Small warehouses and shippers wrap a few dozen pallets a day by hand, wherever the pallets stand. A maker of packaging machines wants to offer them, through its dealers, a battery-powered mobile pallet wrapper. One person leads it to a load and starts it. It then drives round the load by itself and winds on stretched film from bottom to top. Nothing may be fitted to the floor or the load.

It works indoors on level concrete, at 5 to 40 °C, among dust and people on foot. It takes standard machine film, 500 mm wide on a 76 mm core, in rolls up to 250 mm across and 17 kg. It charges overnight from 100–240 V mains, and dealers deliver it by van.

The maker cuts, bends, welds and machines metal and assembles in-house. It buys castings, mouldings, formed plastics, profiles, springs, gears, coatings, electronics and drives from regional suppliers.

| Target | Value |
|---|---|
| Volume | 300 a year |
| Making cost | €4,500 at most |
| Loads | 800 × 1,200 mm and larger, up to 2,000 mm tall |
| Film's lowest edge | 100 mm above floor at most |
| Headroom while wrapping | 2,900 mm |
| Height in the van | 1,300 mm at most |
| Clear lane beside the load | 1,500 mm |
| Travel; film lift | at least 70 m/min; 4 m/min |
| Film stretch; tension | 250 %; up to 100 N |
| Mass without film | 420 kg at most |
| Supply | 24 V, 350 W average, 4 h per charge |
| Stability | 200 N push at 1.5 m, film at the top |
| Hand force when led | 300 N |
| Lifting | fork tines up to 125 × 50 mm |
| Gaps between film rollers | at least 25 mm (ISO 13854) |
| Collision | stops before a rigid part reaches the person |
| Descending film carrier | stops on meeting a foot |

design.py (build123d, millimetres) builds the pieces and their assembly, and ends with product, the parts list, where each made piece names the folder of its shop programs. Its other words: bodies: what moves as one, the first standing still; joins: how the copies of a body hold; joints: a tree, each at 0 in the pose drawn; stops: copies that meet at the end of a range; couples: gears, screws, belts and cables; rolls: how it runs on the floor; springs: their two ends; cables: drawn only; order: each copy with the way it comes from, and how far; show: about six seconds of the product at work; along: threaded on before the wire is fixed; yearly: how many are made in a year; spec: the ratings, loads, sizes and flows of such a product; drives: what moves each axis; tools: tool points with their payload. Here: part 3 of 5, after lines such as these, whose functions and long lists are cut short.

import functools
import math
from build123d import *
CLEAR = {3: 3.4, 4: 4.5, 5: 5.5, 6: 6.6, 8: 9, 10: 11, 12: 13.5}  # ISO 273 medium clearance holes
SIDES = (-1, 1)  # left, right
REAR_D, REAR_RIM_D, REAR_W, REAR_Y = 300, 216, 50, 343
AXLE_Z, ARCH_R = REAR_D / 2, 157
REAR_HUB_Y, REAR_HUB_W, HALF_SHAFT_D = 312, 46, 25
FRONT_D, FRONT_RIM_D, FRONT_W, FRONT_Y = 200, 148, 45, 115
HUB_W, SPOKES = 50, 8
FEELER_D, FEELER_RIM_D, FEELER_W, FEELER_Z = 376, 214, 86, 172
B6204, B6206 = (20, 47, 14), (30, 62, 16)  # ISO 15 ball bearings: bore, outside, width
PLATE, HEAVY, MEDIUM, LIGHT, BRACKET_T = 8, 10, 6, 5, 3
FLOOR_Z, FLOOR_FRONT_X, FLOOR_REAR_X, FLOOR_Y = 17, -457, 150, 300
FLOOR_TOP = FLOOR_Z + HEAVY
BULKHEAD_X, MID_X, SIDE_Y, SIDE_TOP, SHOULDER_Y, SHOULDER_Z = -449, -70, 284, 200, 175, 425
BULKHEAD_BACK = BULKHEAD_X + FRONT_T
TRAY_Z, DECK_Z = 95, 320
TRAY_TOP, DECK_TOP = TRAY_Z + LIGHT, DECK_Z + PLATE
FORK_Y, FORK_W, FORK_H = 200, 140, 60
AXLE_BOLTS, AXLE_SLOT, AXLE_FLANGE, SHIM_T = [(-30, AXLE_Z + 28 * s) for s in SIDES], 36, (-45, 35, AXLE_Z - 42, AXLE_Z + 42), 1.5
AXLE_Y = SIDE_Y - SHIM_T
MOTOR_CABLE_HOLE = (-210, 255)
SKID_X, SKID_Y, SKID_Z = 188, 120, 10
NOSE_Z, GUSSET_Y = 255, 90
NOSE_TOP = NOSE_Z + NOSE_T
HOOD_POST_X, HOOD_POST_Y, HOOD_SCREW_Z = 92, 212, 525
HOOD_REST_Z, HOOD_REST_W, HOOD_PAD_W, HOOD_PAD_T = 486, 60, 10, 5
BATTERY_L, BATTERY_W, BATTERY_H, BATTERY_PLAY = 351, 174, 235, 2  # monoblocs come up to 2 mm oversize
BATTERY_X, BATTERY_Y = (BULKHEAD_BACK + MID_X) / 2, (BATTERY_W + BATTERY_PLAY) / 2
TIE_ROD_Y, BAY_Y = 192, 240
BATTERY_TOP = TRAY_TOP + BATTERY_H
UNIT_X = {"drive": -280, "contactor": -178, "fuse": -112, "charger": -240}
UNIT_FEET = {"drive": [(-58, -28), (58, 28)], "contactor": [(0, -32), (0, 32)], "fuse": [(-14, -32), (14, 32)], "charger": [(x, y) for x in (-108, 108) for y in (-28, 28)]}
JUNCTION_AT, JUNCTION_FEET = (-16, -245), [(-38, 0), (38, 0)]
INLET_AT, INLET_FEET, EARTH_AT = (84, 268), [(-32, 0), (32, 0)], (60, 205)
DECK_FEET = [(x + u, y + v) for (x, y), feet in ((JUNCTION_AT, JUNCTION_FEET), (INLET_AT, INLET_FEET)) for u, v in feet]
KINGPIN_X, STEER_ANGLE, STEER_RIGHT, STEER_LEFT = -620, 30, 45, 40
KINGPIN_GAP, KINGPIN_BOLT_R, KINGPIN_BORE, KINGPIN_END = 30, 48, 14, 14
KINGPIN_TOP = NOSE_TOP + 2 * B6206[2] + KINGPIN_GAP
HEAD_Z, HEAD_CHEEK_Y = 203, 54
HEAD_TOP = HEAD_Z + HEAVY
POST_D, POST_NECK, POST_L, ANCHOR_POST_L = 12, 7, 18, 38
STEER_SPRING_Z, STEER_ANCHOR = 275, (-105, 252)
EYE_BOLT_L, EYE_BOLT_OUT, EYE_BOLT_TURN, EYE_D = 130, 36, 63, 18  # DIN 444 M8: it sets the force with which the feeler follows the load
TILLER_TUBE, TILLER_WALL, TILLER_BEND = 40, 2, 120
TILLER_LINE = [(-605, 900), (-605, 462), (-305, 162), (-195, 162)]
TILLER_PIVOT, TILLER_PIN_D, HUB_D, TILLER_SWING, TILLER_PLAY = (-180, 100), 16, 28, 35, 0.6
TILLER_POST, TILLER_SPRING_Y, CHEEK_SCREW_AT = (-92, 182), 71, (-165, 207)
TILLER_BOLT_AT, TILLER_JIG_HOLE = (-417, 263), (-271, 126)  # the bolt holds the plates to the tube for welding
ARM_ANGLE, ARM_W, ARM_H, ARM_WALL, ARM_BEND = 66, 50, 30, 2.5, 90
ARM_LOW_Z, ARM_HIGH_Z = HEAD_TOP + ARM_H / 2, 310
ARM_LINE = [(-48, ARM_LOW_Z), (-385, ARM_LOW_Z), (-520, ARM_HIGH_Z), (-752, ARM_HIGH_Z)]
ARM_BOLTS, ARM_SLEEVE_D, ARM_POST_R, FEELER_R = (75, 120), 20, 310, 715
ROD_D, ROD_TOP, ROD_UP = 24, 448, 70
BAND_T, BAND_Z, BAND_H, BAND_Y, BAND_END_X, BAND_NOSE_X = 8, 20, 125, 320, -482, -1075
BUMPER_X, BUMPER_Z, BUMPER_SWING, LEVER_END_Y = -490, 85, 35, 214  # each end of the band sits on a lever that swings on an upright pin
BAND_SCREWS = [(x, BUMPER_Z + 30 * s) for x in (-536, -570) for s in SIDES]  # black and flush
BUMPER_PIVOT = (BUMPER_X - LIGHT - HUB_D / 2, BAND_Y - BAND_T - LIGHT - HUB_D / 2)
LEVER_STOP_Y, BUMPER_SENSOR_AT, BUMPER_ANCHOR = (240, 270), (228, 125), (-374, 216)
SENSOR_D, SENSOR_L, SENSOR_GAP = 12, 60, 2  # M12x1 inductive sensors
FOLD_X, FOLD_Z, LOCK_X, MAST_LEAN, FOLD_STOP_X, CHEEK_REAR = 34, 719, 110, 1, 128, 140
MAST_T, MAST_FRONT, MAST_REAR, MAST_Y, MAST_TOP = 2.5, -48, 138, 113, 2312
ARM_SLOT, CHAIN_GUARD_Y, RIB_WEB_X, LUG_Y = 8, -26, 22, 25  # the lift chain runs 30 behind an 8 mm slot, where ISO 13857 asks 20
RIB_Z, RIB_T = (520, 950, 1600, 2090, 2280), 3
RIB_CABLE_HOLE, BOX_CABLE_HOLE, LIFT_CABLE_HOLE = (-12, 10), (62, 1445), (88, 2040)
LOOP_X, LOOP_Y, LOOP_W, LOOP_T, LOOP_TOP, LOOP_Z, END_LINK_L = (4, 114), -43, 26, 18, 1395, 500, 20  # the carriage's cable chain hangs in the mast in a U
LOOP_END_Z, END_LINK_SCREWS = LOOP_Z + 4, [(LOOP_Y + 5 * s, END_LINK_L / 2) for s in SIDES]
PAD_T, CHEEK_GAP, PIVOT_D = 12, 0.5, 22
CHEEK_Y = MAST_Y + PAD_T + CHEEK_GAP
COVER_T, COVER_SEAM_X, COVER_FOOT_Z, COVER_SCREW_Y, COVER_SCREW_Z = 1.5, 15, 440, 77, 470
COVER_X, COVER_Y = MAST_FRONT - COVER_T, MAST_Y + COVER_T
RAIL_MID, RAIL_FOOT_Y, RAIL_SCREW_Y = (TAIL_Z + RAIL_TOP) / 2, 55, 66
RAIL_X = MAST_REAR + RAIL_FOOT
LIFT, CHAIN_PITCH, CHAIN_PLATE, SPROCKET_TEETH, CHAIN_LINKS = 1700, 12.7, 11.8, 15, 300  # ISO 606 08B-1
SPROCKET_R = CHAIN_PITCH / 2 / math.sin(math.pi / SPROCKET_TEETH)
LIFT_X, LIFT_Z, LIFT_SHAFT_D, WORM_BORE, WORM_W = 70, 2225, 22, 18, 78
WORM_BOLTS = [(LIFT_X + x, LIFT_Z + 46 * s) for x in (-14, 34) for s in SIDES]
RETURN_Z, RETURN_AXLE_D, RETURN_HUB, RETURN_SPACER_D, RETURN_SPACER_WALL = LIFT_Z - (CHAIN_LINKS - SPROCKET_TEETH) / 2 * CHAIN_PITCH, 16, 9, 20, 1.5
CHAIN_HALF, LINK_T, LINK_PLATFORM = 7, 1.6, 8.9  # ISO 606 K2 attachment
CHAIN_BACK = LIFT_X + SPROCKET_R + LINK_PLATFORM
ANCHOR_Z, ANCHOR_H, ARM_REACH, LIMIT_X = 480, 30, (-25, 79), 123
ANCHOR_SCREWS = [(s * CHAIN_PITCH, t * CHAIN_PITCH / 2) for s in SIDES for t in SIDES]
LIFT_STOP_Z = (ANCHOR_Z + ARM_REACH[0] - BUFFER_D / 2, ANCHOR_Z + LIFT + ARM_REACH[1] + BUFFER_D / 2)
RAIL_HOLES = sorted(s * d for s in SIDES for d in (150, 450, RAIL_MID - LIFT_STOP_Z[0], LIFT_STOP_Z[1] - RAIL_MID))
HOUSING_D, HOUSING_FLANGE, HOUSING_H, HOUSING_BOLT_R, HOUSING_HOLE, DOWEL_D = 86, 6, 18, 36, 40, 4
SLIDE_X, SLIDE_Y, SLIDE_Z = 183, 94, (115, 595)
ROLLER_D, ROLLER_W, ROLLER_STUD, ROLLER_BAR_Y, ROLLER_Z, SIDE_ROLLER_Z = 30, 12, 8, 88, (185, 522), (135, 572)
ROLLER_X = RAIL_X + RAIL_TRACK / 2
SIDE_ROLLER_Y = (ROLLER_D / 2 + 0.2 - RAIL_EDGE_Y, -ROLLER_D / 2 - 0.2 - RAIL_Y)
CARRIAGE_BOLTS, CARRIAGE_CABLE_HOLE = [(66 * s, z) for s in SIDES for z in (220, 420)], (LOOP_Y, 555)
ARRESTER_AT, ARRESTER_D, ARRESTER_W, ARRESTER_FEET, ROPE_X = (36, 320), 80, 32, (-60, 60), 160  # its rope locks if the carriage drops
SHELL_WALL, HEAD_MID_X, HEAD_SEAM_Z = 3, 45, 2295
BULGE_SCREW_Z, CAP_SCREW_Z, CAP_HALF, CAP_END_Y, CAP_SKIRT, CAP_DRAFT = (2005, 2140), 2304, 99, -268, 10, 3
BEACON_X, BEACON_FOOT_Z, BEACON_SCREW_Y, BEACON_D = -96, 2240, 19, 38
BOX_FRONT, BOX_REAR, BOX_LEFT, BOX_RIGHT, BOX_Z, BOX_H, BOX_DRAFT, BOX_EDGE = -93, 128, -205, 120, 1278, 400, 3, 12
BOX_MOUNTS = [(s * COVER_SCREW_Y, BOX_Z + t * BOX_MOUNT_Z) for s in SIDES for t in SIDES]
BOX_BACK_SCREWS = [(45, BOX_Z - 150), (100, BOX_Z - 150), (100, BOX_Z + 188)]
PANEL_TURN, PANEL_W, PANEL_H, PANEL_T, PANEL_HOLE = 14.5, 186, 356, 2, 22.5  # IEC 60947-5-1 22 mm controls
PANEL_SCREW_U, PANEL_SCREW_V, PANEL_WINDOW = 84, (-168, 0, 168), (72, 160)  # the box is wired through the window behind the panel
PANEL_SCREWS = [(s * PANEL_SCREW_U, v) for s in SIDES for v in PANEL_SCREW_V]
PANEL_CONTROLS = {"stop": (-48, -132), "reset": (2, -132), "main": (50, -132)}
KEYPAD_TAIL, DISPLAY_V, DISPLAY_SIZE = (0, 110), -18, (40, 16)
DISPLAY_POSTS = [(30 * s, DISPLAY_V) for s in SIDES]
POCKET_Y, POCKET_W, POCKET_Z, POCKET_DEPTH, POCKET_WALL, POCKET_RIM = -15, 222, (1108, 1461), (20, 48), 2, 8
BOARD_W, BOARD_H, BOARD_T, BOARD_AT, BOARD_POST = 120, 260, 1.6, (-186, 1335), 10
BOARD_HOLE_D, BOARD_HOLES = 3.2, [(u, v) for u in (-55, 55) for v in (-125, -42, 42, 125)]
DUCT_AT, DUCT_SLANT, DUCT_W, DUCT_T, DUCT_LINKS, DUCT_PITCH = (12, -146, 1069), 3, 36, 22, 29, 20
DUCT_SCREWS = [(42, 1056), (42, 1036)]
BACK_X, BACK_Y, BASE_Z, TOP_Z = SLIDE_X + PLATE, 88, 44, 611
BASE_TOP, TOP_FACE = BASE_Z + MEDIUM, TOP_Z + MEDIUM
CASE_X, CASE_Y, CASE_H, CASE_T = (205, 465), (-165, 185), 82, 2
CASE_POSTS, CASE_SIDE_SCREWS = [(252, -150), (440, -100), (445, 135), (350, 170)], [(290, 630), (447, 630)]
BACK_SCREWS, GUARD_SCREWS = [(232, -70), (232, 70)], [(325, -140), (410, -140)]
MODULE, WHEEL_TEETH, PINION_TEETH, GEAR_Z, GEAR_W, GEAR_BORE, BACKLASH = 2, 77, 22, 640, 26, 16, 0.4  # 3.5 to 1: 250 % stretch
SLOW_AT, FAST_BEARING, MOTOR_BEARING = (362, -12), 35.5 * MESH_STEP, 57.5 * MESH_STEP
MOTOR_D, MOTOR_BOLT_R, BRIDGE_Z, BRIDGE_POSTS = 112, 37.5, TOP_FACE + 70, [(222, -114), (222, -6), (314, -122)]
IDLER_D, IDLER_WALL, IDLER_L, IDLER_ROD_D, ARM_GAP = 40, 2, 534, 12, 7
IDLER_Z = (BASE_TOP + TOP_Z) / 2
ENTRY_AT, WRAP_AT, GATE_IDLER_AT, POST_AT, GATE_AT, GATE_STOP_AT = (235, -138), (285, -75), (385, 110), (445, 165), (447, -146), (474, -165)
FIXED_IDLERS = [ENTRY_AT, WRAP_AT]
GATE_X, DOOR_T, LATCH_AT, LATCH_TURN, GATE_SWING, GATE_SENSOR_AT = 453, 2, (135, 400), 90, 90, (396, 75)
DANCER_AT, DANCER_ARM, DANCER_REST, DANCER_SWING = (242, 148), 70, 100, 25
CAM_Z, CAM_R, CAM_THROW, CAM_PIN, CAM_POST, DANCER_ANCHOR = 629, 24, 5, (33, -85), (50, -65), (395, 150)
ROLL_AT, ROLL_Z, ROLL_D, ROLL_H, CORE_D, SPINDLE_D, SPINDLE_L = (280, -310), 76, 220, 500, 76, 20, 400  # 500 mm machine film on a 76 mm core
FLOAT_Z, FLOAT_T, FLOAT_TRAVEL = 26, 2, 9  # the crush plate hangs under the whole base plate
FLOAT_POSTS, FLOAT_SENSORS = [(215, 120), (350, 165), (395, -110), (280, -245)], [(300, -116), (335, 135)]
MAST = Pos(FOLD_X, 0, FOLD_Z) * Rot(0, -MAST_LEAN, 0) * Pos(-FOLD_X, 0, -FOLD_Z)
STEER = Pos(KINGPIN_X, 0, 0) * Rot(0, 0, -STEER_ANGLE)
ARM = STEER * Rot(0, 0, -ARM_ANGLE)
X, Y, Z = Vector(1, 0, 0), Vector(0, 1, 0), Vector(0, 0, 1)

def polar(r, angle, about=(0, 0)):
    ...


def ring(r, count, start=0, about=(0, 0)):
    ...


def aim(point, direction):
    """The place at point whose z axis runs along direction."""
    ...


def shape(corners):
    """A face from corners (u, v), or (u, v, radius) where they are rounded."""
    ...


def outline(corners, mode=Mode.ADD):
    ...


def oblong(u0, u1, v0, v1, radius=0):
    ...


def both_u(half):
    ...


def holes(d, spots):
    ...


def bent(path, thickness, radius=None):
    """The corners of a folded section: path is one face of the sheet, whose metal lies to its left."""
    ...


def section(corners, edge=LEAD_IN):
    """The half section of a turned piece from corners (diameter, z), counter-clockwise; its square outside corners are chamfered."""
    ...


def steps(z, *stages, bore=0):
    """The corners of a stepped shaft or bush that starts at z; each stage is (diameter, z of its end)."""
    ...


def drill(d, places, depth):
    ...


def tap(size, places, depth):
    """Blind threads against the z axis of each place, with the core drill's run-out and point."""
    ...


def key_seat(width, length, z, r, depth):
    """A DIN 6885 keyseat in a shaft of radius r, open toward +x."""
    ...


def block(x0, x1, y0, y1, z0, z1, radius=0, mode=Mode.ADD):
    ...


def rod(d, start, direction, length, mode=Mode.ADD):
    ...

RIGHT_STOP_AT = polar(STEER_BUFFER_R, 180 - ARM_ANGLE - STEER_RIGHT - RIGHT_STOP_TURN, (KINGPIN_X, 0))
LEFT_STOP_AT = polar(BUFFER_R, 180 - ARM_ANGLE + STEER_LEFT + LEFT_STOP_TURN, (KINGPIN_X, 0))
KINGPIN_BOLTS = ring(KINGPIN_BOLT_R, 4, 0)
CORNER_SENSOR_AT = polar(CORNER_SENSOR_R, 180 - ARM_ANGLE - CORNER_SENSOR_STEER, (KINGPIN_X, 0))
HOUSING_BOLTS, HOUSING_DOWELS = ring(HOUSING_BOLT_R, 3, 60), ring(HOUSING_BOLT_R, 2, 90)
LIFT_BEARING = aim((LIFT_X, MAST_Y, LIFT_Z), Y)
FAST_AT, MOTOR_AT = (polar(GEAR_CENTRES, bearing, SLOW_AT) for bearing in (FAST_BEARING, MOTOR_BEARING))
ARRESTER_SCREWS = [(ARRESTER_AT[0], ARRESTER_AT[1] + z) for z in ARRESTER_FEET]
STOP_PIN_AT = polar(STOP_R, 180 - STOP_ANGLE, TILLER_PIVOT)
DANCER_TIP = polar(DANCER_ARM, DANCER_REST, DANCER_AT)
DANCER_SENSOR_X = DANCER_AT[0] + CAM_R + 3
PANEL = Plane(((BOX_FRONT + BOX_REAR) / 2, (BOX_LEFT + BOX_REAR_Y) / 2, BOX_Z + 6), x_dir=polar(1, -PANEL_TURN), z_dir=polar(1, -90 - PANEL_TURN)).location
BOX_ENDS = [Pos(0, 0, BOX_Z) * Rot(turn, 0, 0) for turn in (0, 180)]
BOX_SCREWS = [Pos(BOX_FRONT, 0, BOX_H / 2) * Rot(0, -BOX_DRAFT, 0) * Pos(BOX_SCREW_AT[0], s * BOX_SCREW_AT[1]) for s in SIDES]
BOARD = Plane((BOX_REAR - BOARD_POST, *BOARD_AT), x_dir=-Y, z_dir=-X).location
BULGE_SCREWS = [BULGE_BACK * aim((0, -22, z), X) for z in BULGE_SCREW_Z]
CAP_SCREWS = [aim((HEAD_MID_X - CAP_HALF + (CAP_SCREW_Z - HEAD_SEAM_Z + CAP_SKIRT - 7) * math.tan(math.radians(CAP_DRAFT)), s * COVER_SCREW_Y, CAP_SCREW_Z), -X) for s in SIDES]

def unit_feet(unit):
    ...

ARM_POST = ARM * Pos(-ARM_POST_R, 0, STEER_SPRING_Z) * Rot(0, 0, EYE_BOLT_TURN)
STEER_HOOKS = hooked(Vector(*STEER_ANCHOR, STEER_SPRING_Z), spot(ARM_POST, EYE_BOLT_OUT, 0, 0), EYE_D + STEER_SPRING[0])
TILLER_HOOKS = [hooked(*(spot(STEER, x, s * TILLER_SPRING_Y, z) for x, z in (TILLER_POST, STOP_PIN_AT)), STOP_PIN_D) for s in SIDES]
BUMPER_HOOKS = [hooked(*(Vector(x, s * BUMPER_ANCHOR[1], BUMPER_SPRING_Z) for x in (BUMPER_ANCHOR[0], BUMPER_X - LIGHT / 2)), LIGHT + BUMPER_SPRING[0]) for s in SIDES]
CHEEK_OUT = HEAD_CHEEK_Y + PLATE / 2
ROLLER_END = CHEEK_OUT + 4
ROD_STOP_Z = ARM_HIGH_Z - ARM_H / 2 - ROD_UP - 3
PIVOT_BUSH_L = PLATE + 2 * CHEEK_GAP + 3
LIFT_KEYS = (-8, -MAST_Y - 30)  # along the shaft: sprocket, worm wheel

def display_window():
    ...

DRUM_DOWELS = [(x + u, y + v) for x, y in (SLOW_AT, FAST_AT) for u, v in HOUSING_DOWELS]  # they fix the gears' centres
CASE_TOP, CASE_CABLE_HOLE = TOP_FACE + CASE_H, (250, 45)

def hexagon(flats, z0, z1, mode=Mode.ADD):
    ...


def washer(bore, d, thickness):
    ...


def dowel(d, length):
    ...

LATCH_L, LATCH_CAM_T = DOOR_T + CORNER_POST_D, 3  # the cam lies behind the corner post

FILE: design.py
def make_latch_housing():
    with BuildPart() as housing:
        revolve(section(steps(1 - LATCH_L, (22, 0), (28, 4), bore=12.2)), Axis.Z)
        with BuildSketch(Plane.XY.offset(4)):  # the knob's lug turns in this recess
            outline([(0, 0), polar(10, -15), polar(12, LATCH_TURN / 2), polar(10, LATCH_TURN + 15)])
        extrude(amount=-3, mode=Mode.SUBTRACT)
    return housing.part


def make_gate_knob():
    with BuildPart() as knob:
        revolve(section(steps(-LATCH_L, (12, 4.2), (24, 12)), 0), Axis.Z)
        block(-22, 22, -4, 4, 10, 28, 3)
        block(-4, 4, -4, 4, -LATCH_L - LATCH_CAM_T, -LATCH_L)
        extrude(Plane.XY.offset(1.5) * shape([(0, 0), polar(8, -15), polar(8, 15)]), amount=3, dir=Z)
        rod(6, -Z * (LATCH_L + LATCH_CAM_T), Z, 12, Mode.SUBTRACT)
    return knob.part


def make_latch_cam():
    with BuildPart() as cam:
        block(-9, POST_AT[1] - LATCH_AT[0] + 8, -8, 8, -LATCH_L - LATCH_CAM_T, -LATCH_L, 4)
        block(-4.05, 4.05, -4.05, 4.05, -30, 0, mode=Mode.SUBTRACT)
    return cam.part


def sensor(d):
    """A threaded barrel sensor that looks along -z from z = 0."""
    return dowel(d, SENSOR_L)


# Bought wheels

def tyre(d, rim, width, shoulder):
    with BuildPart() as part:
        revolve(section([(rim, -width / 2, 0), (d, -width / 2, shoulder), (d, width / 2, shoulder), (rim, width / 2, 0)], 0), Axis.Z)
    return part.part


def spoked(rim, width, hub, spokes, rib, web):
    """Rim, web and ribs of a wheel centre round a solid hub of that diameter."""
    half = width / 2
    revolve(section([(rim, -half), (rim, half), (rim - 10, half), (rim - 18, web, 3), (0, web), (0, -web), (rim - 18, -web, 3), (rim - 10, -half)], 0), Axis.Z)
    blade = Solid.make_loft([(Plane.YZ.offset(r) * shape(both_u([(w, -h), (w * 1.6, 0), (w, h)]))).outer_wire() for r, w, h in ((hub / 2 - 6, rib * 0.35, half - 3), (rim / 2 - 3, rib / 2, half - 5))], True)
    add([Rot(0, 0, 360 * k / spokes) * blade for k in range(spokes)])


def make_rear_centre():
    inner = REAR_HUB_Y - REAR_Y
    with BuildPart() as centre:
        spoked(REAR_RIM_D, REAR_W - 4, 56, SPOKES, 16, 6)
        rod(56, Z * inner, Z, REAR_HUB_W + 6)
        rod(HALF_SHAFT_D + 0.02, Z * inner, Z, 60, Mode.SUBTRACT)
        rod(40, Z * (inner + REAR_HUB_W), Z, 20, Mode.SUBTRACT)
        block(0, HALF_SHAFT_D / 2 + 3.3, -4, 4, inner, 30, mode=Mode.SUBTRACT)
    return centre.part


def idle_centre(rim, width, spokes, rib, web):
    with BuildPart() as centre:
        spoked(rim, width, 58, spokes, rib, web)
        rod(58, -Z * HUB_W / 2, Z, HUB_W)
        rod(HOUSING_HOLE, -Z * 60, Z, 120, Mode.SUBTRACT)
        for s in SIDES:
            rod(B6204[1] - 0.02, Z * s * (HUB_W / 2 - B6204[2]), Z * s, 40, Mode.SUBTRACT)
    return centre.part


def make_feeler_tyre():
    with BuildPart() as part:
        revolve(section([(FEELER_RIM_D, -28, 0), (FEELER_RIM_D + 40, -FEELER_W / 2, 20), (FEELER_D, -FEELER_W / 2, 41), (FEELER_D, FEELER_W / 2, 41), (FEELER_RIM_D + 40, FEELER_W / 2, 20), (FEELER_RIM_D, 28, 0)], 0), Axis.Z)
    return part.part


# Bought drives

TRACTION_MOTOR_AT = (-5, AXLE_Z + 105)


def make_transaxle():
    x, z = TRACTION_MOTOR_AT
    with BuildPart() as case:
        with BuildSketch(Plane.XZ.offset(-40)):
            with Locations((0, AXLE_Z)):
                Circle(62)
            with Locations((x, z)):
                Circle(55)
            outline(oblong(-50, 45, AXLE_Z, z))
        extrude(amount=100)
        rod(50, (0, -AXLE_Y, AXLE_Z), Y, 2 * AXLE_Y)
        for s in SIDES:
            block(*AXLE_FLANGE[:2], *sorted((s * AXLE_Y, s * (AXLE_Y - 14))), *AXLE_FLANGE[2:])
            rod(AXLE_SLOT - 0.4, (0, s * AXLE_Y, AXLE_Z), Y * s, SHIM_T + MEDIUM)
            rod(30.2, (0, s * (SIDE_Y - 200), AXLE_Z), Y * s, 220, Mode.SUBTRACT)
        drill(10, [aim((u, s * AXLE_Y, v), Y) for u, v in AXLE_BOLTS for s in SIDES], 15)
        rod(104, (x, -60, z), -Y, 160)  # motor
        rod(84, (x, -220, z), -Y, 42)  # spring-applied brake
        block(x, x + 90, -252, -246, z - 6, z + 6)  # its release lever
    return case.part


HALF_SHAFT_KEY = REAR_HUB_Y + REAR_HUB_W / 2


def make_half_shaft():
    end = REAR_HUB_Y + REAR_HUB_W - 0.5
    with BuildPart() as shaft:
        revolve(section(steps(SIDE_Y - 199.9, (30, REAR_HUB_Y), (HALF_SHAFT_D, end))), Axis.Z)
        key_seat(8, 36, HALF_SHAFT_KEY, HALF_SHAFT_D / 2, 4)
        tap(10, [Pos(Z * end)], 22)
    return shaft.part


WORM_AT = (LIFT_X - 40, -MAST_Y - 42)


def make_lift_gearmotor():
    with BuildPart() as case:
        with BuildSketch(Plane.XZ.offset(MAST_Y)):
            with Locations((LIFT_X, LIFT_Z)):
                RectangleRounded(100, 112, 12)
        extrude(amount=WORM_W)
        rod(56, (*WORM_AT, LIFT_Z + 50), -Z, 110)
        rod(76, (*WORM_AT, LIFT_Z - 60), -Z, 185)
        rod(68, (*WORM_AT, LIFT_Z - 245), -Z, 25)  # spring-applied brake
        rod(30.2, (LIFT_X, -MAST_Y, LIFT_Z), -Y, WORM_W, Mode.SUBTRACT)
        drill(CLEAR[6], [aim((x, -MAST_Y, z), Y) for x, z in WORM_BOLTS], WORM_W + 1)
    return case.part


def make_worm_wheel():
    with BuildPart() as hub:
        revolve(section(steps(-MAST_Y - WORM_W, (30, -MAST_Y), bore=WORM_BORE)), Axis.Z)
        block(0, WORM_BORE / 2 + 2.8, -3, 3, -200, -100, mode=Mode.SUBTRACT)
    return hub.part


def sprocket(bore, z0, z1):
    with BuildPart() as wheel:
        with BuildSketch():
            Circle(SPROCKET_R + 2.3)
            holes(8.8, ring(SPROCKET_R, SPROCKET_TEETH))
        extrude(amount=3.6, both=True)
        rod(2 * SPROCKET_R - CHAIN_PLATE, Z * z0, Z, z1 - z0)
        rod(bore, Z * z0, Z, z1 - z0, Mode.SUBTRACT)
    return wheel.part


def make_drive_sprocket():
    with BuildPart() as wheel:
        add(sprocket(LIFT_SHAFT_D + 0.02, -24, 8))
        block(0, LIFT_SHAFT_D / 2 + 2.8, -3, 3, -30, 30, mode=Mode.SUBTRACT)
        rod(6, Z * -16, -X, 30, Mode.SUBTRACT)
    return wheel.part


def make_chain():
    length = LIFT_Z - RETURN_Z
    with BuildPart() as chain:
        with BuildSketch(Plane.XY.offset(CHAIN_HALF - 3)):
            SlotCenterToCenter(length, 2 * SPROCKET_R + CHAIN_PLATE, rotation=90)
            SlotCenterToCenter(length, 2 * SPROCKET_R - CHAIN_PLATE, rotation=90, mode=Mode.SUBTRACT)
        extrude(amount=3)
        mirror(about=Plane.XY)
        with GridLocations(2 * SPROCKET_R, 2 * CHAIN_PITCH, 2, (CHAIN_LINKS - SPROCKET_TEETH) // 4 - 2):
            Cylinder(8.5 / 2, 8)
    return chain.part


def make_chain_link():  # an outer plate of the chain's connecting link, with its tab
    with BuildPart() as link:
        with BuildSketch():
            outline(bent([(-LINK_PLATFORM - CHAIN_PLATE / 2, CHAIN_HALF), (0, CHAIN_HALF, 0.5), (0, 20.5)], LINK_T))
        extrude(amount=12, both=True)
        drill(4.3, [aim((0, *p), X) for p in ANCHOR_SCREWS], 3)
    return link.part


def make_load_arrester():
    y, z = ARRESTER_AT
    with BuildPart() as arrester:
        rod(ARRESTER_D, (ROPE_X - 2 + ARRESTER_D / 2, y - ARRESTER_W / 2, z), Y, ARRESTER_W)
        block(BACK_X + LIGHT, BACK_X + LIGHT + 3, y - 14, y + 14, z + ARRESTER_FEET[0] - 11, z + ARRESTER_FEET[1] + 11)
        drill(CLEAR[8], [aim((BACK_X + LIGHT, *p), X) for p in ARRESTER_SCREWS], 4)
    return arrester.part


ROPE_EYE_L = 16


def make_rope_eye():
    with BuildPart() as eye:
        add(washer(8.4, 20, ROPE_EYE_L))
        rod(8, (8, 0, ROPE_X - RAIL_X - PLATE), X, 24)
    return eye.part


def make_roller_stud():
    with BuildPart() as stud:
        revolve(section(steps(-PLATE, (ROLLER_STUD, 0), (16, 3 + ROLLER_W))), Axis.Z)
        hexagon(6, 10, 20, Mode.SUBTRACT)
    return stud.part


def make_roller_ring():
    with BuildPart() as part:
        revolve(section(steps(3, (ROLLER_D, 3 + ROLLER_W), bore=16.2)), Axis.Z)
    return part.part


MOTOR_Z = BRIDGE_Z + LIGHT
MOTOR_LEVELS = (32, 140, 207, 230)  # tops of gearhead, body, brush end and cap above the flange


def make_stretch_gearhead():
    with BuildPart() as head:
        revolve(section([(20.2, -3), (50, -3), (50, 0), (MOTOR_D - 18, 0), (MOTOR_D - 18, 18), (MOTOR_D, 22), (MOTOR_D, MOTOR_LEVELS[0]), (0, MOTOR_LEVELS[0]), (0, 26), (20.2, 26)], 0), Axis.Z)
        drill(6, [Pos(*p) for p in ring(MOTOR_BOLT_R, 4, 45)], 12)
    return head.part


def make_stretch_motor():
    with BuildPart() as body:
        revolve(section(steps(MOTOR_LEVELS[0], (MOTOR_D, MOTOR_LEVELS[1]))), Axis.Z)
    return body.part


BRUSH_TURN, BRUSH_COVER_Z = 45, (MOTOR_LEVELS[1] + 5, MOTOR_LEVELS[2] - 10)
BRUSH_SCREWS = [(Vector(*polar(s * MOTOR_D / 2, BRUSH_TURN), z), Vector(*polar(s, BRUSH_TURN))) for s in SIDES for z in (BRUSH_COVER_Z[0] + 3, BRUSH_COVER_Z[1] - 3)]


def brush_covers(mode):
    with BuildPart(mode=Mode.PRIVATE) as covers:
        add(Rot(0, 0, BRUSH_TURN) * Pos(0, 0, sum(BRUSH_COVER_Z) / 2) * Box(2 * MOTOR_D, 44, BRUSH_COVER_Z[1] - BRUSH_COVER_Z[0], mode=Mode.PRIVATE))
        rod(MOTOR_D + 2, Z * MOTOR_LEVELS[1], Z, MOTOR_LEVELS[2], Mode.INTERSECT)
        rod(62, Z * (BRUSH_COVER_Z[1] - 1), Z, MOTOR_LEVELS[3] - BRUSH_COVER_Z[1] + 1)
        drill(7, [aim(*place) for place in BRUSH_SCREWS], 4)
    add(covers.part, mode=mode)


def make_brush_end():
    with BuildPart() as end:
        revolve(section([(0, MOTOR_LEVELS[1]), (MOTOR_D, MOTOR_LEVELS[1]), (MOTOR_D, MOTOR_LEVELS[2], 4), (0, MOTOR_LEVELS[2])], 0), Axis.Z)
        brush_covers(Mode.SUBTRACT)
        for seat, out in BRUSH_SCREWS:  # the heads of the covers' screws
            rod(7, seat - out, out, 2.3)
    return end.part


def make_brush_cap():
    with BuildPart() as cap:
        brush_covers(Mode.ADD)
    return cap.part


def make_motor_shaft():
    end = GEAR_Z + 0.5 - MOTOR_Z
    with BuildPart() as shaft:
        revolve(section(steps(end, (GEAR_BORE - 0.02, GEAR_Z + GEAR_W - MOTOR_Z), (20, 25.9))), Axis.Z)
        key_seat(5, 18, GEAR_Z + GEAR_W / 2 - MOTOR_Z, GEAR_BORE / 2, 3)
        tap(6, [aim(Z * end, -Z)], 13)
    return shaft.part


# Bought electrics

TERMINAL_X, TERMINAL_Y, TERMINAL_H = 145, 45, 18


def make_battery():
    with BuildPart() as battery:
        block(-BATTERY_L / 2, BATTERY_L / 2, -BATTERY_W / 2, BATTERY_W / 2, 0, BATTERY_H, 8)
        with Locations(*((s * TERMINAL_X, -TERMINAL_Y, BATTERY_H) for s in SIDES)):
            Cylinder(9, 2 * TERMINAL_H)
        with Locations(*((s * x, 25, BATTERY_H) for x in (45, 90, 135) for s in SIDES)):
            Cylinder(14, 20)
    return battery.part


UNIT_SIZE = {"drive": (104, 76, 46), "contactor": (48, 48, 62), "fuse": (40, 48, 34), "charger": (200, 76, 66)}


def boxed_unit(size, feet):
    length, width, high = size
    reach = [max(half, max(abs(foot[k]) for foot in feet) + 7) for k, half in enumerate((length / 2, width / 2))]
    with BuildPart() as case:
        block(-reach[0], reach[0], -reach[1], reach[1], 0, 3, 3)
        block(-length / 2, length / 2, -width / 2, width / 2, 3, high, 3)
        drill(CLEAR[5], [Pos(*foot) for foot in feet], 4)
    return case.part


def power_unit(name):
    return boxed_unit(UNIT_SIZE[name], UNIT_FEET[name])


JUNCTION_SIZE, INLET_SIZE = (62, 70, 36), (48, 46, 50)

def make_mains_inlet():  # IEC 60320 C14, reached through the hood's open rear
    with BuildPart() as inlet:
        add(boxed_unit(INLET_SIZE, INLET_FEET))
        block(INLET_SIZE[0] / 2 - 17, INLET_SIZE[0] / 2, -12, 12, 24, 40, mode=Mode.SUBTRACT)
    return inlet.part


def make_earth_lug():
    with BuildPart() as lug:
        add(washer(5.3, 10, 1))
        block(-16, -4, -2.5, 2.5, 0, 1)
        block(-16, -8, -2.5, 2.5, 1, 5)
    return lug.part


def make_cable_duct():
    with BuildPart() as duct:
        with BuildSketch(Plane.XZ):
            outline(oblong(-DUCT_W / 2, DUCT_W / 2, -DUCT_LINKS * DUCT_PITCH, 0))
        extrude(amount=DUCT_T / 2, both=True)
        with Locations(*((s * DUCT_W / 2, 0, -DUCT_PITCH * k) for k in range(3, DUCT_LINKS) for s in SIDES)):
            Box(5, DUCT_T, 5, mode=Mode.SUBTRACT)
        with Locations(*((0, -DUCT_T / 2, -DUCT_PITCH * (k + 0.5)) for k in range(DUCT_LINKS))):
            Box(DUCT_W - 16, 10, DUCT_PITCH / 2, mode=Mode.SUBTRACT)
        block(4 - DUCT_W / 2, DUCT_W / 2 - 4, 3 - DUCT_T / 2, DUCT_T / 2 - 3, -1000, 0, mode=Mode.SUBTRACT)
    with BuildPart() as mounted:
        add(Rot(0, DUCT_SLANT, 0) * duct.part)
        wall = -MAST_Y - DUCT_AT[1]
        block(4, 16, DUCT_T / 2 - 1, wall, -44, -3)
        block(4, 40, wall - 4, wall, -44, -3)
        drill(CLEAR[5], [aim((x - DUCT_AT[0], wall, z - DUCT_AT[2]), Y) for x, z in DUCT_SCREWS], 5)
    return mounted.part


def open_end_link(place):
    """Opens an end link of the cable chain, which stands on place with its floor toward +x, for its two screws."""
    add(place * Pos(-2, 0, END_LINK_L / 2) * Box(LOOP_T, LOOP_W - 5, END_LINK_L, mode=Mode.PRIVATE), mode=Mode.SUBTRACT)
    drill(CLEAR[4], [place * aim((LOOP_T / 2, y - LOOP_Y, z), X) for y, z in END_LINK_SCREWS], 3)


FIXED_END, MOVING_END = Pos(LOOP_X[0], LOOP_Y, LOOP_TOP - END_LINK_L) * Rot(0, 0, 180), Pos(LOOP_X[1], LOOP_Y, LOOP_END_Z)


def make_cable_chain():
    def band(depth):
        radius, foot = (LOOP_X[1] - LOOP_X[0] - depth) / 2 - 0.01, LOOP_Z - (LOOP_X[1] - LOOP_X[0] + depth) / 2
        front, rear = LOOP_X[0] - depth / 2, LOOP_X[1] + depth / 2
        return Plane.XZ.offset(-LOOP_Y) * shape(bent([(front, LOOP_TOP), (front, foot), (rear, foot), (rear, LOOP_END_Z - 0.2)], depth, radius))

    with BuildPart() as chain:
        extrude(band(LOOP_T), amount=LOOP_W / 2, both=True)
        extrude(band(LOOP_T - 4), amount=LOOP_W / 2 - 2.5, both=True, mode=Mode.SUBTRACT)
        open_end_link(FIXED_END)
    return chain.part


def make_end_link():
    with BuildPart() as link:
        block(-LOOP_T / 2, LOOP_T / 2, -LOOP_W / 2, LOOP_W / 2, 0, END_LINK_L)
        open_end_link(Location())
    return link.part


BEACON_LEVELS = (27, 41, 101, 170)  # tops of bracket, collar, lens and beeper above the foot's middle


def make_beacon_foot():
    out = COVER_X - BEACON_X
    with BuildPart() as foot:
        with BuildSketch(Plane.YZ.offset(out)):
            RectangleRounded(54, 46, 16)
        extrude(amount=-4)
        with BuildSketch(Plane.XZ):
            outline([(out - 2, -20), (out - 2, 20), (14, BEACON_LEVELS[0]), (-16, BEACON_LEVELS[0]), (-16, 10, 8)])
        extrude(amount=13, both=True)
        rod(BEACON_D + 6, Z * (BEACON_LEVELS[0] - 10), Z, BEACON_LEVELS[1] - BEACON_LEVELS[0] + 10)
        drill(CLEAR[4], [aim((out, s * BEACON_SCREW_Y, 0), X) for s in SIDES], 5)
    return foot.part


def beacon_stage(k):
    with BuildPart() as stage:
        revolve(section(steps(BEACON_LEVELS[k - 1], (BEACON_D, BEACON_LEVELS[k])), 1.5), Axis.Z)
    return stage.part


KEY_ROWS = [(140, (-44, 0, 44)), (94, (-44, 0, 44)), (62, (-36, 36)), (30, (-30, 30)), (-66, (-44, 0, 44))]


def make_keypad():
    def cap(u, v, half):
        return [(u - half, v + 13, 3), (u - half + 4, v - 13, 5), (u + half - 4, v - 13, 5), (u + half, v + 13, 3)]

    with BuildPart() as keypad:
        block(-74, 74, -92, 164, 0, 0.8, 5)
        with BuildSketch(Plane.XY.offset(0.8)):
            for v, columns in KEY_ROWS:
                for u in columns:
                    outline(cap(u, v, 18 if u else 22))
            outline(cap(0, -18, 40))
            with Locations((0, 52)):
                Circle(13)
        extrude(amount=2.2)
        with BuildSketch():
            Rectangle(300, 400)
            display_window()
        extrude(amount=3, mode=Mode.INTERSECT)
    return keypad.part


def make_display():
    (wide, high), foot = DISPLAY_SIZE, PANEL_T - BOARD_POST
    with BuildPart() as display:
        block(-35, 35, DISPLAY_V - 13, DISPLAY_V + 13, foot - BOARD_T, foot)
        block(0.5 - wide / 2, wide / 2 - 0.5, DISPLAY_V + 0.5 - high / 2, DISPLAY_V + high / 2 - 0.5, foot, PANEL_T + 1, 1)
        drill(BOARD_HOLE_D, [Pos(*p, foot) for p in DISPLAY_POSTS], 2)
    return display.part


def control(head):
    """A 22 mm panel control: its barrel with the contact block behind z = 0, and a head of (diameter, z) corners."""
    with BuildPart() as part:
        revolve(section([(0, -40), (22, -40), (22, 0), *head, (0, head[-1][1])], 0), Axis.Z)
    return part.part


def make_main_switch():
    with BuildPart() as switch:
        add(control([(30, 0), (30, 12)]))
        block(-24, 24, -24, 24, 0, 6, 4)
        block(-5, 5, -18, 18, 12, 28, 4)
    return switch.part


def make_legend_plate():
    with BuildPart() as plate:
        with BuildSketch():
            RectangleRounded(52, 52, 3)
            holes(PANEL_HOLE, [(0, 0)])
        extrude(amount=1.5)
    return plate.part


def make_tiller_buttons():
    with BuildPart() as head:
        rod(22, (0, 0, 0), -Z, 30)
        block(-16, 16, -24, 24, 0, 11, 12)
        for s in SIDES:
            block(-10, 10, s * 11 - 8, s * 11 + 8, 11, 15, 6)
    return head.part


def make_carriage_socket():
    with BuildPart() as socket:
        revolve(section([(16, -14), (22, -14), (22, -6), (27, -6), (27, 0), (20, 0), (20, 12), (0, 12), (0, -2), (16, -2)], 0), Axis.Z)
    return socket.part


def make_carriage_plug():
    with BuildPart() as plug:
        revolve(section([(0, -52), (22, -52), (26, -38), (26, -14), (16, -14), (16, -2), (0, -2)], 0), Axis.Z)
    return plug.part


def film_part(bore, d):
    with BuildPart() as part:
        revolve(section(steps(0, (d, ROLL_H), bore=bore), 2), Axis.Z)
    return part.part


# Where the copies stand

def on(frame, spots, direction):
    return [frame * aim(p, direction) for p in spots]


def pair(frame, x, y, z, outward=1):
    """Left and right places whose z axes point away from the middle."""
    return [frame * aim((x, s * y, z), Y * s * outward) for s in SIDES]


def level(spots, z):
    return [(*p, z) for p in spots]


def up(places, z, turn=0):
    return [place * Pos(0, 0, z) * Rot(0, 0, turn) for place in places]


HOME = Location()
REAR_HUBS, FRONT_HUBS = pair(HOME, 0, 0, AXLE_Z), pair(STEER, 0, FRONT_Y, FRONT_D / 2)
FEELER = ARM * Pos(-FEELER_R, 0, 0)
IDLE_HUBS = FRONT_HUBS + [FEELER * aim(Z * FEELER_Z, -Z)]
LIFT_AXIS, RETURN_AXIS = MAST * aim((LIFT_X, 0, LIFT_Z), Y), MAST * aim((LIFT_X, 0, RETURN_Z), Y)
DRUMS = [MAST * Pos(*p) for p in (SLOW_AT, FAST_AT)]
MOTOR = MAST * Pos(*MOTOR_AT, MOTOR_Z)
HOUSINGS = [MAST * LIFT_BEARING] + up(DRUMS, BASE_TOP) + up(DRUMS, TOP_FACE)
BEARINGS = [hub * Pos(0, 0, z) for hub in IDLE_HUBS for z in (-HUB_W / 2, HUB_W / 2 - B6204[2])] + HOUSINGS
KINGPIN_BEARINGS = [Pos(KINGPIN_X, 0, z) for z in (NOSE_TOP, KINGPIN_TOP - B6206[2])]
GUIDE_ROLLERS = [p for z in ROLLER_Z for p in pair(MAST, ROLLER_X, ROLLER_BAR_Y, z)] + on(MAST, [(SLIDE_X, y, z) for z in SIDE_ROLLER_Z for y in SIDE_ROLLER_Y], -X)
IDLERS = [MAST * Pos(*p, IDLER_Z) for p in (*FIXED_IDLERS, GATE_IDLER_AT, DANCER_TIP)]
IDLER_ENDS = [p * aim(Z * s * IDLER_L / 2, Z * s) for p in IDLERS for s in SIDES]
DANCER = MAST * Pos(*DANCER_AT)
SPINDLE = MAST * Pos(*ROLL_AT, BASE_TOP)
BEACON = MAST * Pos(BEACON_X, 0, BEACON_FOOT_Z)
BUMPER_PINS = [Pos(BUMPER_PIVOT[0], s * BUMPER_PIVOT[1], BUMPER_Z) for s in SIDES]
LATCH, END_LINKS = MAST * aim((GATE_X + DOOR_T, *LATCH_AT), X), [MAST * FIXED_END, MAST * MOVING_END]
RAIL_SCREWS = [(s * RAIL_SCREW_Y, RAIL_MID + z) for s in SIDES for z in RAIL_HOLES]
ARM_LEVELS = (BASE_TOP + ARM_GAP - LIGHT, TOP_Z - ARM_GAP)
LIMIT_Y, FLOAT_SENSOR_Z, CORNER_SENSOR_Z = LIGHT / 2 + SENSOR_GAP, FLOAT_Z + FLOAT_T + FLOAT_TRAVEL + 1, ARM_LOW_Z + ARM_H / 2 + SENSOR_GAP
SENSORS = (on(HOME, [(BUMPER_X + SENSOR_GAP, s * BUMPER_SENSOR_AT[0], BUMPER_SENSOR_AT[1]) for s in SIDES], X) + on(MAST, [(LIMIT_X, LIMIT_Y, ANCHOR_Z + z) for z in (0, LIFT)], Y)
           + on(MAST, [*level(FLOAT_SENSORS, FLOAT_SENSOR_Z), (*GATE_SENSOR_AT, TOP_Z - 0.5)], Z) + on(MAST, [(DANCER_SENSOR_X, DANCER_AT[1], CAM_Z + 6)], X) + on(HOME, [(*CORNER_SENSOR_AT, CORNER_SENSOR_Z)], Z))
SENSOR_NUTS = (BULKHEAD_X - BUMPER_X - SENSOR_GAP - 6,) * 2 + (LUG_Y + LIGHT - LIMIT_Y,) * 2 + (BASE_TOP - FLOAT_SENSOR_Z,) * 2 + (MEDIUM + 0.5, 22, NOSE_TOP - CORNER_SENSOR_Z)
STEER_BUFFERS = on(HOME, level([RIGHT_STOP_AT, LEFT_STOP_AT], NOSE_Z), -Z)
BUFFERS = STEER_BUFFERS[1:] + on(MAST, [(RAIL_X + PLATE, 0, z) for z in LIFT_STOP_Z], X)
BOX_FIXINGS = [MAST * end * place for end in BOX_ENDS for place in BOX_SCREWS]
CONTROLS = {name: MAST * PANEL * Pos(*p, PANEL_T) for name, p in PANEL_CONTROLS.items()}

AT = {
    "Floor": [Pos(0, 0, FLOOR_Z)], "Front bulkhead": [Pos(BULKHEAD_X, 0, 0)], "Mid bulkhead": [Pos(MID_X, 0, 0)],
    "Side plate": [Pos(0, s * (SIDE_Y + MEDIUM / 2), 0) for s in SIDES], "Fork frame": [Pos(FLOOR_REAR_X - 14, s * FORK_Y, 0) for s in SIDES],
    "Fork stop": [Pos(BUMPER_ANCHOR[0] + POST_D, s * FORK_Y, 0) for s in SIDES],
    "Skid": [Pos(0, s * SKID_Y, 0) for s in SIDES], "Hood pad": [Pos(BULKHEAD_BACK, 0, HOOD_REST_Z)], "Fold stop": [Pos(0, s * (CHEEK_Y - HEAVY / 2), 0) for s in SIDES],
    "Battery tray": [Pos(0, 0, TRAY_Z)], "Deck": [Pos(0, 0, DECK_Z)], "Nose plate": [Pos(0, 0, NOSE_Z)], "Nose gusset": [Pos(0, s * GUSSET_Y, 0) for s in SIDES],
    "Mast cheek": [Pos(0, s * (CHEEK_Y + PLATE / 2), 0) for s in SIDES], "Hood post": [Pos(HOOD_POST_X, s * HOOD_POST_Y, 0) for s in SIDES],
    "Spring lug": [Pos(*STEER_ANCHOR, STEER_SPRING_Z + 5 - ANCHOR_POST_L - PLATE)], "Left skirt": [HOME], "Right skirt": [HOME],
    "Hood": [HOME], "Hood hanger": [Pos(HOOD_POST_X + PLATE, s * HOOD_POST_Y, 0) for s in SIDES],
    "Hood screw": on(HOME, [(HOOD_POST_X + PLATE + BRACKET_T, s * HOOD_POST_Y, HOOD_SCREW_Z) for s in SIDES], X),

    "Transaxle": [HOME], "Half shaft": REAR_HUBS, "Transaxle bolt": [p for x, z in AXLE_BOLTS for p in pair(HOME, x, SIDE_Y + MEDIUM, z)], "Axle shim": [Pos(0, s * (SIDE_Y - SHIM_T / 2), 0) for s in SIDES],
    "Wheel key": [hub * Pos(HALF_SHAFT_D / 2 - 4, 0, HALF_SHAFT_KEY) for hub in REAR_HUBS], "Rear wheel centre": up(REAR_HUBS, REAR_Y), "Rear tyre": up(REAR_HUBS, REAR_Y),
    "Rear wheel washer": up(REAR_HUBS, REAR_HUB_Y + REAR_HUB_W), "Rear wheel bolt": up(REAR_HUBS, REAR_HUB_Y + REAR_HUB_W + 2.5),

    "Battery": [Pos(BATTERY_X, s * BATTERY_Y, TRAY_TOP) * Rot(0, 0, 90 + 90 * s) for s in SIDES], "Battery clamp": [Pos(BATTERY_X, 0, BATTERY_TOP)],
    "Battery guide": [Pos(BATTERY_X, s * (2 * BATTERY_Y + BATTERY_PLAY + LIGHT / 2), TRAY_TOP) for s in SIDES],
    "Tie rod": [Pos(BATTERY_X, s * TIE_ROD_Y, TRAY_Z + 258) for s in SIDES], "Tie rod nut": [Pos(BATTERY_X, s * TIE_ROD_Y, BATTERY_TOP + BRACKET_T) for s in SIDES],
    "Weld nut": [Pos(BATTERY_X, s * TIE_ROD_Y, TRAY_TOP) for s in SIDES] + on(MAST, level(BACK_SCREWS, BASE_TOP + LIGHT), Z) + on(MAST, level(BACK_SCREWS, TOP_Z - LIGHT), -Z),
    "Mains inlet": [Pos(*INLET_AT, DECK_TOP)], "Earth lug": [Pos(*EARTH_AT, DECK_TOP)], "Earth screw": [Pos(*EARTH_AT, DECK_TOP + 1)],
    "Traction drive": [Pos(UNIT_X["drive"], -BAY_Y, TRAY_TOP)], "Contactor": [Pos(UNIT_X["contactor"], -BAY_Y, TRAY_TOP)], "Fuse box": [Pos(UNIT_X["fuse"], -BAY_Y, TRAY_TOP)],
    "Charger": [Pos(UNIT_X["charger"], BAY_Y, TRAY_TOP)], "Junction box": [Pos(*JUNCTION_AT, DECK_TOP)],
    "Unit screw": [Pos(*foot, TRAY_TOP + 3) for unit in UNIT_X for foot in unit_feet(unit)] + [Pos(*foot, DECK_TOP + 3) for foot in DECK_FEET],

    "Bumper band": [HOME], "Bumper bracket": [Pos(0, 0, BUMPER_Z) * Rot(90 - 90 * s, 0, 0) for s in SIDES],
    "Band screw": [aim((x, s * BAND_Y, z), Y * s) for s in SIDES for x, z in BAND_SCREWS], "Band nut": [aim((x, s * (BAND_Y - BAND_T - LIGHT), z), -Y * s) for s in SIDES for x, z in BAND_SCREWS],
    "Bumper lug": [Pos(0, 0, BUMPER_Z + t * HEAD_CHEEK_Y) * Rot(90 - 90 * s, 0, 0) for s in SIDES for t in SIDES], "Bumper hub": up(BUMPER_PINS, PLATE / 2 + TILLER_PLAY - HEAD_CHEEK_Y),
    "Bumper pin": BUMPER_PINS, "Bumper pin clip": [p * aim(Z * t * (CHEEK_OUT + TILLER_PLAY), Z * t) for p in BUMPER_PINS for t in SIDES], "Bumper spring": [aim(a, b - a) for a, b in BUMPER_HOOKS],
    "Bumper sensor": SENSORS[:2], "Sensor": SENSORS[2:4], "Crush sensor": SENSORS[4:6], "Gate sensor": SENSORS[6:7], "Dancer sensor": SENSORS[7:8], "Corner sensor": SENSORS[8:],
    "Sensor nut": [p * Pos(0, 0, z) for p, z in zip(SENSORS, SENSOR_NUTS)],

    "Kingpin housing": [Pos(KINGPIN_X, 0, NOSE_TOP)], "Kingpin housing screw": [Pos(KINGPIN_X + x, y, NOSE_TOP + 10) for x, y in KINGPIN_BOLTS],
    "Kingpin inner ring": KINGPIN_BEARINGS, "Kingpin outer ring": KINGPIN_BEARINGS, "Inner spacer": up(KINGPIN_BEARINGS[:1], B6206[2]), "Outer spacer": up(KINGPIN_BEARINGS[:1], B6206[2]),
    "Kingpin": [STEER], "Kingpin nut": [STEER * Pos(0, 0, KINGPIN_TOP)], "Head plate": [STEER * Pos(0, 0, HEAD_Z)], "Head cheek": [STEER * Pos(0, s * HEAD_CHEEK_Y, 0) for s in SIDES],
    "Front axle": [STEER * aim(Z * FRONT_D / 2, Y)], "Front wheel centre": FRONT_HUBS, "Front tyre": FRONT_HUBS, "Feeler wheel centre": IDLE_HUBS[2:], "Feeler tyre": IDLE_HUBS[2:],
    "Inner ring": BEARINGS, "Outer ring": BEARINGS, "Wheel spacer": up(IDLE_HUBS, B6204[2] - HUB_W / 2),
    "End washer": up(IDLE_HUBS, HUB_W / 2) + up([SPINDLE], SPINDLE_L), "End bolt": up(IDLE_HUBS, HUB_W / 2 + 4) + up([SPINDLE], SPINDLE_L + 4),
    "Buffer": BUFFERS, "Buffer post": BUFFERS, "Steering buffer": STEER_BUFFERS[:1], "Steering buffer post": STEER_BUFFERS[:1],
    "Anchor post": [Pos(*STEER_ANCHOR, STEER_SPRING_Z + 5 - ANCHOR_POST_L), MAST * Pos(*DANCER_ANCHOR, TOP_FACE), *(Pos(BUMPER_ANCHOR[0], s * BUMPER_ANCHOR[1], FLOOR_TOP) for s in SIDES)],
    "Steering spring": [aim(STEER_HOOKS[0], STEER_HOOKS[1] - STEER_HOOKS[0])],

    "Tiller tube": [STEER], "Tiller plate": [STEER * Pos(0, s * (TILLER_TUBE + LIGHT) / 2, 0) for s in SIDES],
    "Tiller hub": [STEER * aim((TILLER_PIVOT[0], PLATE / 2 + TILLER_PLAY - HEAD_CHEEK_Y, TILLER_PIVOT[1]), Y)], "Tiller cap": [STEER * Pos(TILLER_LINE[0][0], 0, TILLER_LINE[0][1])],
    "Tiller buttons": [STEER * Pos(TILLER_LINE[0][0], 0, TILLER_LINE[0][1] + LIGHT)], "Handle loop": [STEER * Pos(TILLER_LINE[0][0], 0, 0) * Rot(0, 0, 90 - 90 * s) for s in SIDES],
    "Tiller bolt": pair(STEER, TILLER_BOLT_AT[0], TILLER_TUBE / 2 + LIGHT, TILLER_BOLT_AT[1])[:1], "Tiller nut": pair(STEER, TILLER_BOLT_AT[0], TILLER_TUBE / 2 + LIGHT, TILLER_BOLT_AT[1])[1:],
    "Cheek screw": pair(STEER, CHEEK_SCREW_AT[0], CHEEK_OUT, CHEEK_SCREW_AT[1]),
    "Tiller pin": [STEER * aim((TILLER_PIVOT[0], 0, TILLER_PIVOT[1]), Y)], "Tiller pin clip": pair(STEER, TILLER_PIVOT[0], CHEEK_OUT + TILLER_PLAY, TILLER_PIVOT[1]),
    "Stop pin": [STEER * aim((STOP_PIN_AT[0], 0, STOP_PIN_AT[1]), Y)], "Stop roller": pair(STEER, STOP_PIN_AT[0], TILLER_TUBE / 2 + LIGHT, STOP_PIN_AT[1]),
    "Stop pin clip": pair(STEER, STOP_PIN_AT[0], ROLLER_END + TILLER_PLAY, STOP_PIN_AT[1]),
    "Spring post": pair(STEER, TILLER_POST[0], CHEEK_OUT, TILLER_POST[1]) + [DANCER * Pos(*polar(*CAM_POST), CAM_Z + PLATE)], "Tiller spring": [aim(a, b - a) for a, b in TILLER_HOOKS],

    "Feeler arm": [ARM], "Arm end": [ARM * Pos(ARM_LINE[-1][0], 0, ARM_HIGH_Z)], "Arm post": [ARM_POST],
    "Eye bolt": [ARM_POST * Pos(EYE_BOLT_OUT, 0, 0)], "Eye bolt nut": on(ARM_POST, [-X * PLATE / 2], -X),
    "Arm sleeve": [ARM * Pos(-r, 0, HEAD_TOP) for r in ARM_BOLTS], "Arm bolt": [ARM * Pos(-r, 0, ARM_LOW_Z + ARM_H / 2) for r in ARM_BOLTS], "Feeler rod": [FEELER], "Rod knob": up([FEELER], ROD_TOP),
    "Rod stop": [FEELER * aim((-16, 0, ROD_STOP_Z), X)], "Clamp knob": [FEELER * aim((-ROD_D / 2 - 40, 0, ARM_HIGH_Z), -X)],

    "Left channel": [MAST], "Right channel": [MAST], "Mast rib": [MAST * Pos(0, 0, z) for z in RIB_Z], "Chain guard": [MAST], "Front cover": [MAST], "Cover bracket": [MAST],
    "Rail nut": on(MAST, [(MAST_REAR - MAST_T, y, z) for y, z in RAIL_SCREWS], -X), "Mount nut": on(MAST, [(MAST_FRONT + MAST_T, y, z) for y, z in BOX_MOUNTS], X),
    "Cover nut": on(MAST, [(MAST_FRONT + MAST_T, s * COVER_SCREW_Y, z) for s in SIDES for z in (COVER_SCREW_Z, CAP_SCREW_Z)], X),
    "Web nut": on(MAST, [(x, MAST_T - MAST_Y, z) for x, z in BOX_BACK_SCREWS + DUCT_SCREWS], Y), "Beacon nut": on(MAST, [(MAST_FRONT, s * BEACON_SCREW_Y, BEACON_FOOT_Z) for s in SIDES], X),
    "Hinge pad": [MAST * Pos(0, s * (MAST_Y + PAD_T / 2), 0) for s in SIDES],
    "Pivot bush": pair(MAST, FOLD_X, MAST_Y + PAD_T, FOLD_Z), "Pivot bolt": pair(MAST, FOLD_X, MAST_Y + PAD_T + PIVOT_BUSH_L, FOLD_Z), "Lock bolt": pair(MAST, LOCK_X, CHEEK_Y + PLATE, FOLD_Z),
    "Sensor lug": [MAST * Pos(LIMIT_X, LUG_Y + LIGHT / 2, ANCHOR_Z + z) for z in (0, LIFT)],
    "Cover screw": on(MAST, [(COVER_X, s * COVER_SCREW_Y, COVER_SCREW_Z) for s in SIDES], -X),
    "Rail": [MAST * Pos(0, 0, RAIL_MID) * Rot(90 - 90 * s, 0, 0) for s in SIDES], "Rail screw": on(MAST, [(RAIL_X, y, z) for y, z in RAIL_SCREWS if z not in LIFT_STOP_Z], X),
    "Stop strap": [MAST * Pos(RAIL_X, 0, z) for z in LIFT_STOP_Z], "Strap screw": on(MAST, [(RAIL_X + PLATE, s * RAIL_SCREW_Y, z) for z in LIFT_STOP_Z for s in SIDES], X),
    "Rope eye": up(on(MAST, [(RAIL_X + PLATE, ARRESTER_AT[0], LIFT_STOP_Z[1])], X), 0, -90), "Rope eye screw": on(MAST, [(RAIL_X + PLATE + ROPE_EYE_L, ARRESTER_AT[0], LIFT_STOP_Z[1])], X),

    "Lift gearmotor": [MAST], "Worm wheel": [LIFT_AXIS], "Gearmotor screw": on(MAST, [(x, -MAST_Y - WORM_W, z) for x, z in WORM_BOLTS], -Y),
    "Gearmotor nut": on(MAST, [(x, MAST_T - MAST_Y, z) for x, z in WORM_BOLTS], Y),
    "Lift shaft": [LIFT_AXIS], "Lift key": [LIFT_AXIS * Pos(d / 2 - 3.5, 0, z) for z, d in zip(LIFT_KEYS, (LIFT_SHAFT_D, WORM_BORE))],
    "Drive sprocket": [LIFT_AXIS], "Sprocket set screw": [LIFT_AXIS * aim((-LIFT_SHAFT_D / 2 - 10, 0, -16), -X)],
    "Bearing housing": HOUSINGS, "Housing screw": [h * Pos(*p, HOUSING_FLANGE) for h in HOUSINGS[1:] for p in HOUSING_BOLTS],
    "Lift bearing screw": on(HOUSINGS[0], level(HOUSING_BOLTS, HOUSING_FLANGE), Z), "Lift bearing nut": on(HOUSINGS[0], level(HOUSING_BOLTS, -MAST_T), -Z),
    "Housing dowel": on(MAST, level(DRUM_DOWELS, BASE_Z) + level(DRUM_DOWELS, TOP_Z), Z),
    "Return axle": [RETURN_AXIS], "Return sprocket": [RETURN_AXIS], "Return bearing": up([RETURN_AXIS], -RETURN_HUB),
    "Return spacer": pair(MAST, LIFT_X, (MAST_Y - MAST_T + RETURN_HUB) / 2, RETURN_Z),
    "Tension screw": pair(MAST, LIFT_X, MAST_Y, RETURN_Z), "Chain": [MAST * aim((LIFT_X, 0, (LIFT_Z + RETURN_Z) / 2), Y)],

    "Motor cover": [MAST], "Motor cover screw": [MAST * p for p in BULGE_SCREWS], "Motor cover nut": [MAST * p * aim(-Z * (SHELL_WALL + BRACKET_T), -Z) for p in BULGE_SCREWS],
    "Mast cap": [MAST], "Cap screw": [MAST * p for p in CAP_SCREWS],
    "Beacon foot": [BEACON], "Beacon lens": [BEACON], "Beacon beeper": [BEACON], "Beacon screw": on(MAST, [(COVER_X - 4, s * BEACON_SCREW_Y, BEACON_FOOT_Z) for s in SIDES], -X),
    "Control box": [MAST], "Box bracket": [MAST * end for end in BOX_ENDS], "Mount screw": on(MAST, [(COVER_X - BRACKET_T, y, z) for y, z in BOX_MOUNTS], -X),
    "Box screw": BOX_FIXINGS, "Box nut": [p * aim(-Z * (SHELL_WALL + BRACKET_T), -Z) for p in BOX_FIXINGS],
    "Box back": [MAST], "Box back screw": on(MAST, [(x, -MAST_Y - COVER_T, z) for x, z in BOX_BACK_SCREWS], -Y), "Pocket": [MAST * Pos(BOX_FRONT, POCKET_Y, 0)],
    "Controller board": [MAST * BOARD], "Board standoff": [MAST * BOARD * Pos(*p, -BOARD_POST) for p in BOARD_HOLES] + on(MAST * PANEL, level(DISPLAY_POSTS, PANEL_T), -Z),
    "Board screw": [MAST * BOARD * Pos(*p, BOARD_T) for p in BOARD_HOLES] + on(MAST * PANEL, level(DISPLAY_POSTS, PANEL_T - BOARD_POST - BOARD_T), -Z),
    "Panel": [MAST * PANEL], "Panel screw": [MAST * PANEL * Pos(*p, PANEL_T) for p in PANEL_SCREWS], "Keypad": [MAST * PANEL * Pos(0, 0, PANEL_T)],
    "Panel strip": [MAST * PANEL * Pos(s * PANEL_SCREW_U, 0, -SHELL_WALL) for s in SIDES], "Display": [MAST * PANEL],
    "Legend plate": [CONTROLS["stop"]], "Stop button": up([CONTROLS["stop"]], 1.5), "Reset button": [CONTROLS["reset"]], "Main switch": [CONTROLS["main"]],
    "Control nut": [p * aim(-Z * PANEL_T, -Z) for p in CONTROLS.values()] + [LATCH * aim(-Z * DOOR_T, -Z)],
    "Cable bracket": [MAST * Pos(LOOP_X[0] - LOOP_T / 2, 0, LOOP_TOP - END_LINK_L)], "Cable chain": [MAST], "End link": END_LINKS[1:], "Cable arm": [MAST * Pos(0, 0, LOOP_END_Z)],
    "End link screw": [link * aim((LOOP_T / 2 - 2, y - LOOP_Y, z), -X) for link in END_LINKS for y, z in END_LINK_SCREWS],
    "Large grommet": (on(MAST, level([RIB_CABLE_HOLE], RIB_Z[2] + RIB_T) + level([RIB_CABLE_HOLE], RIB_Z[3] + RIB_T), Z) + on(MAST, [(BOX_CABLE_HOLE[0], -COVER_Y, BOX_CABLE_HOLE[1])], -Y)
                      + on(MAST, [(BACK_X + LIGHT, *CARRIAGE_CABLE_HOLE)], X) + on(HOME, [(MID_X + MEDIUM, *MOTOR_CABLE_HOLE)], X)),
    "Kingpin grommet": on(STEER, [Z * (KINGPIN_TOP + KINGPIN_END)], Z) + on(STEER, [Z * HEAD_Z], -Z),

    "Small grommet": on(MAST, [(LIFT_CABLE_HOLE[0], MAST_T - MAST_Y, LIFT_CABLE_HOLE[1])], Y) + on(MAST, [(*CASE_CABLE_HOLE, CASE_TOP)], Z),
    "Cable duct": [MAST * Pos(*DUCT_AT)], "Duct screw": on(MAST, [(x, -MAST_Y - 4, z) for x, z in DUCT_SCREWS], -Y),

    "Slide plate": [MAST * Pos(SLIDE_X, 0, 0)], "Roller bar": [MAST * Pos(0, s * (ROLLER_BAR_Y - PLATE / 2), 0) for s in SIDES], "Chain arm": [MAST * Pos(0, 0, ANCHOR_Z)],
    "Chain anchor": [MAST * Pos(CHAIN_BACK, 0, ANCHOR_Z)], "Chain link": [MAST * Pos(CHAIN_BACK, 0, ANCHOR_Z) * Rot(90 - 90 * s, 0, 0) for s in SIDES],
    "Chain link screw": on(MAST, [(CHAIN_BACK - LINK_T, y, ANCHOR_Z + z) for y, z in ANCHOR_SCREWS], -X), "Roller stud": GUIDE_ROLLERS, "Guide roller": GUIDE_ROLLERS,
    "Load arrester": [MAST], "Arrester screw": on(MAST, [(BACK_X + LIGHT + 3, *p) for p in ARRESTER_SCREWS], X),

    "Back plate": [MAST], "Carriage screw": on(MAST, [(BACK_X + LIGHT, y, z) for y, z in CARRIAGE_BOLTS], X), "Base plate": [MAST * Pos(0, 0, BASE_Z)], "Top plate": [MAST * Pos(0, 0, TOP_Z)],
    "Side guard": [MAST], "Corner post": [MAST * Pos(*POST_AT, IDLER_Z)], "Cover tab": [MAST * Pos(x, CASE_Y[0] + CASE_T + LIGHT / 2, 0) for x, _ in CASE_SIDE_SCREWS],
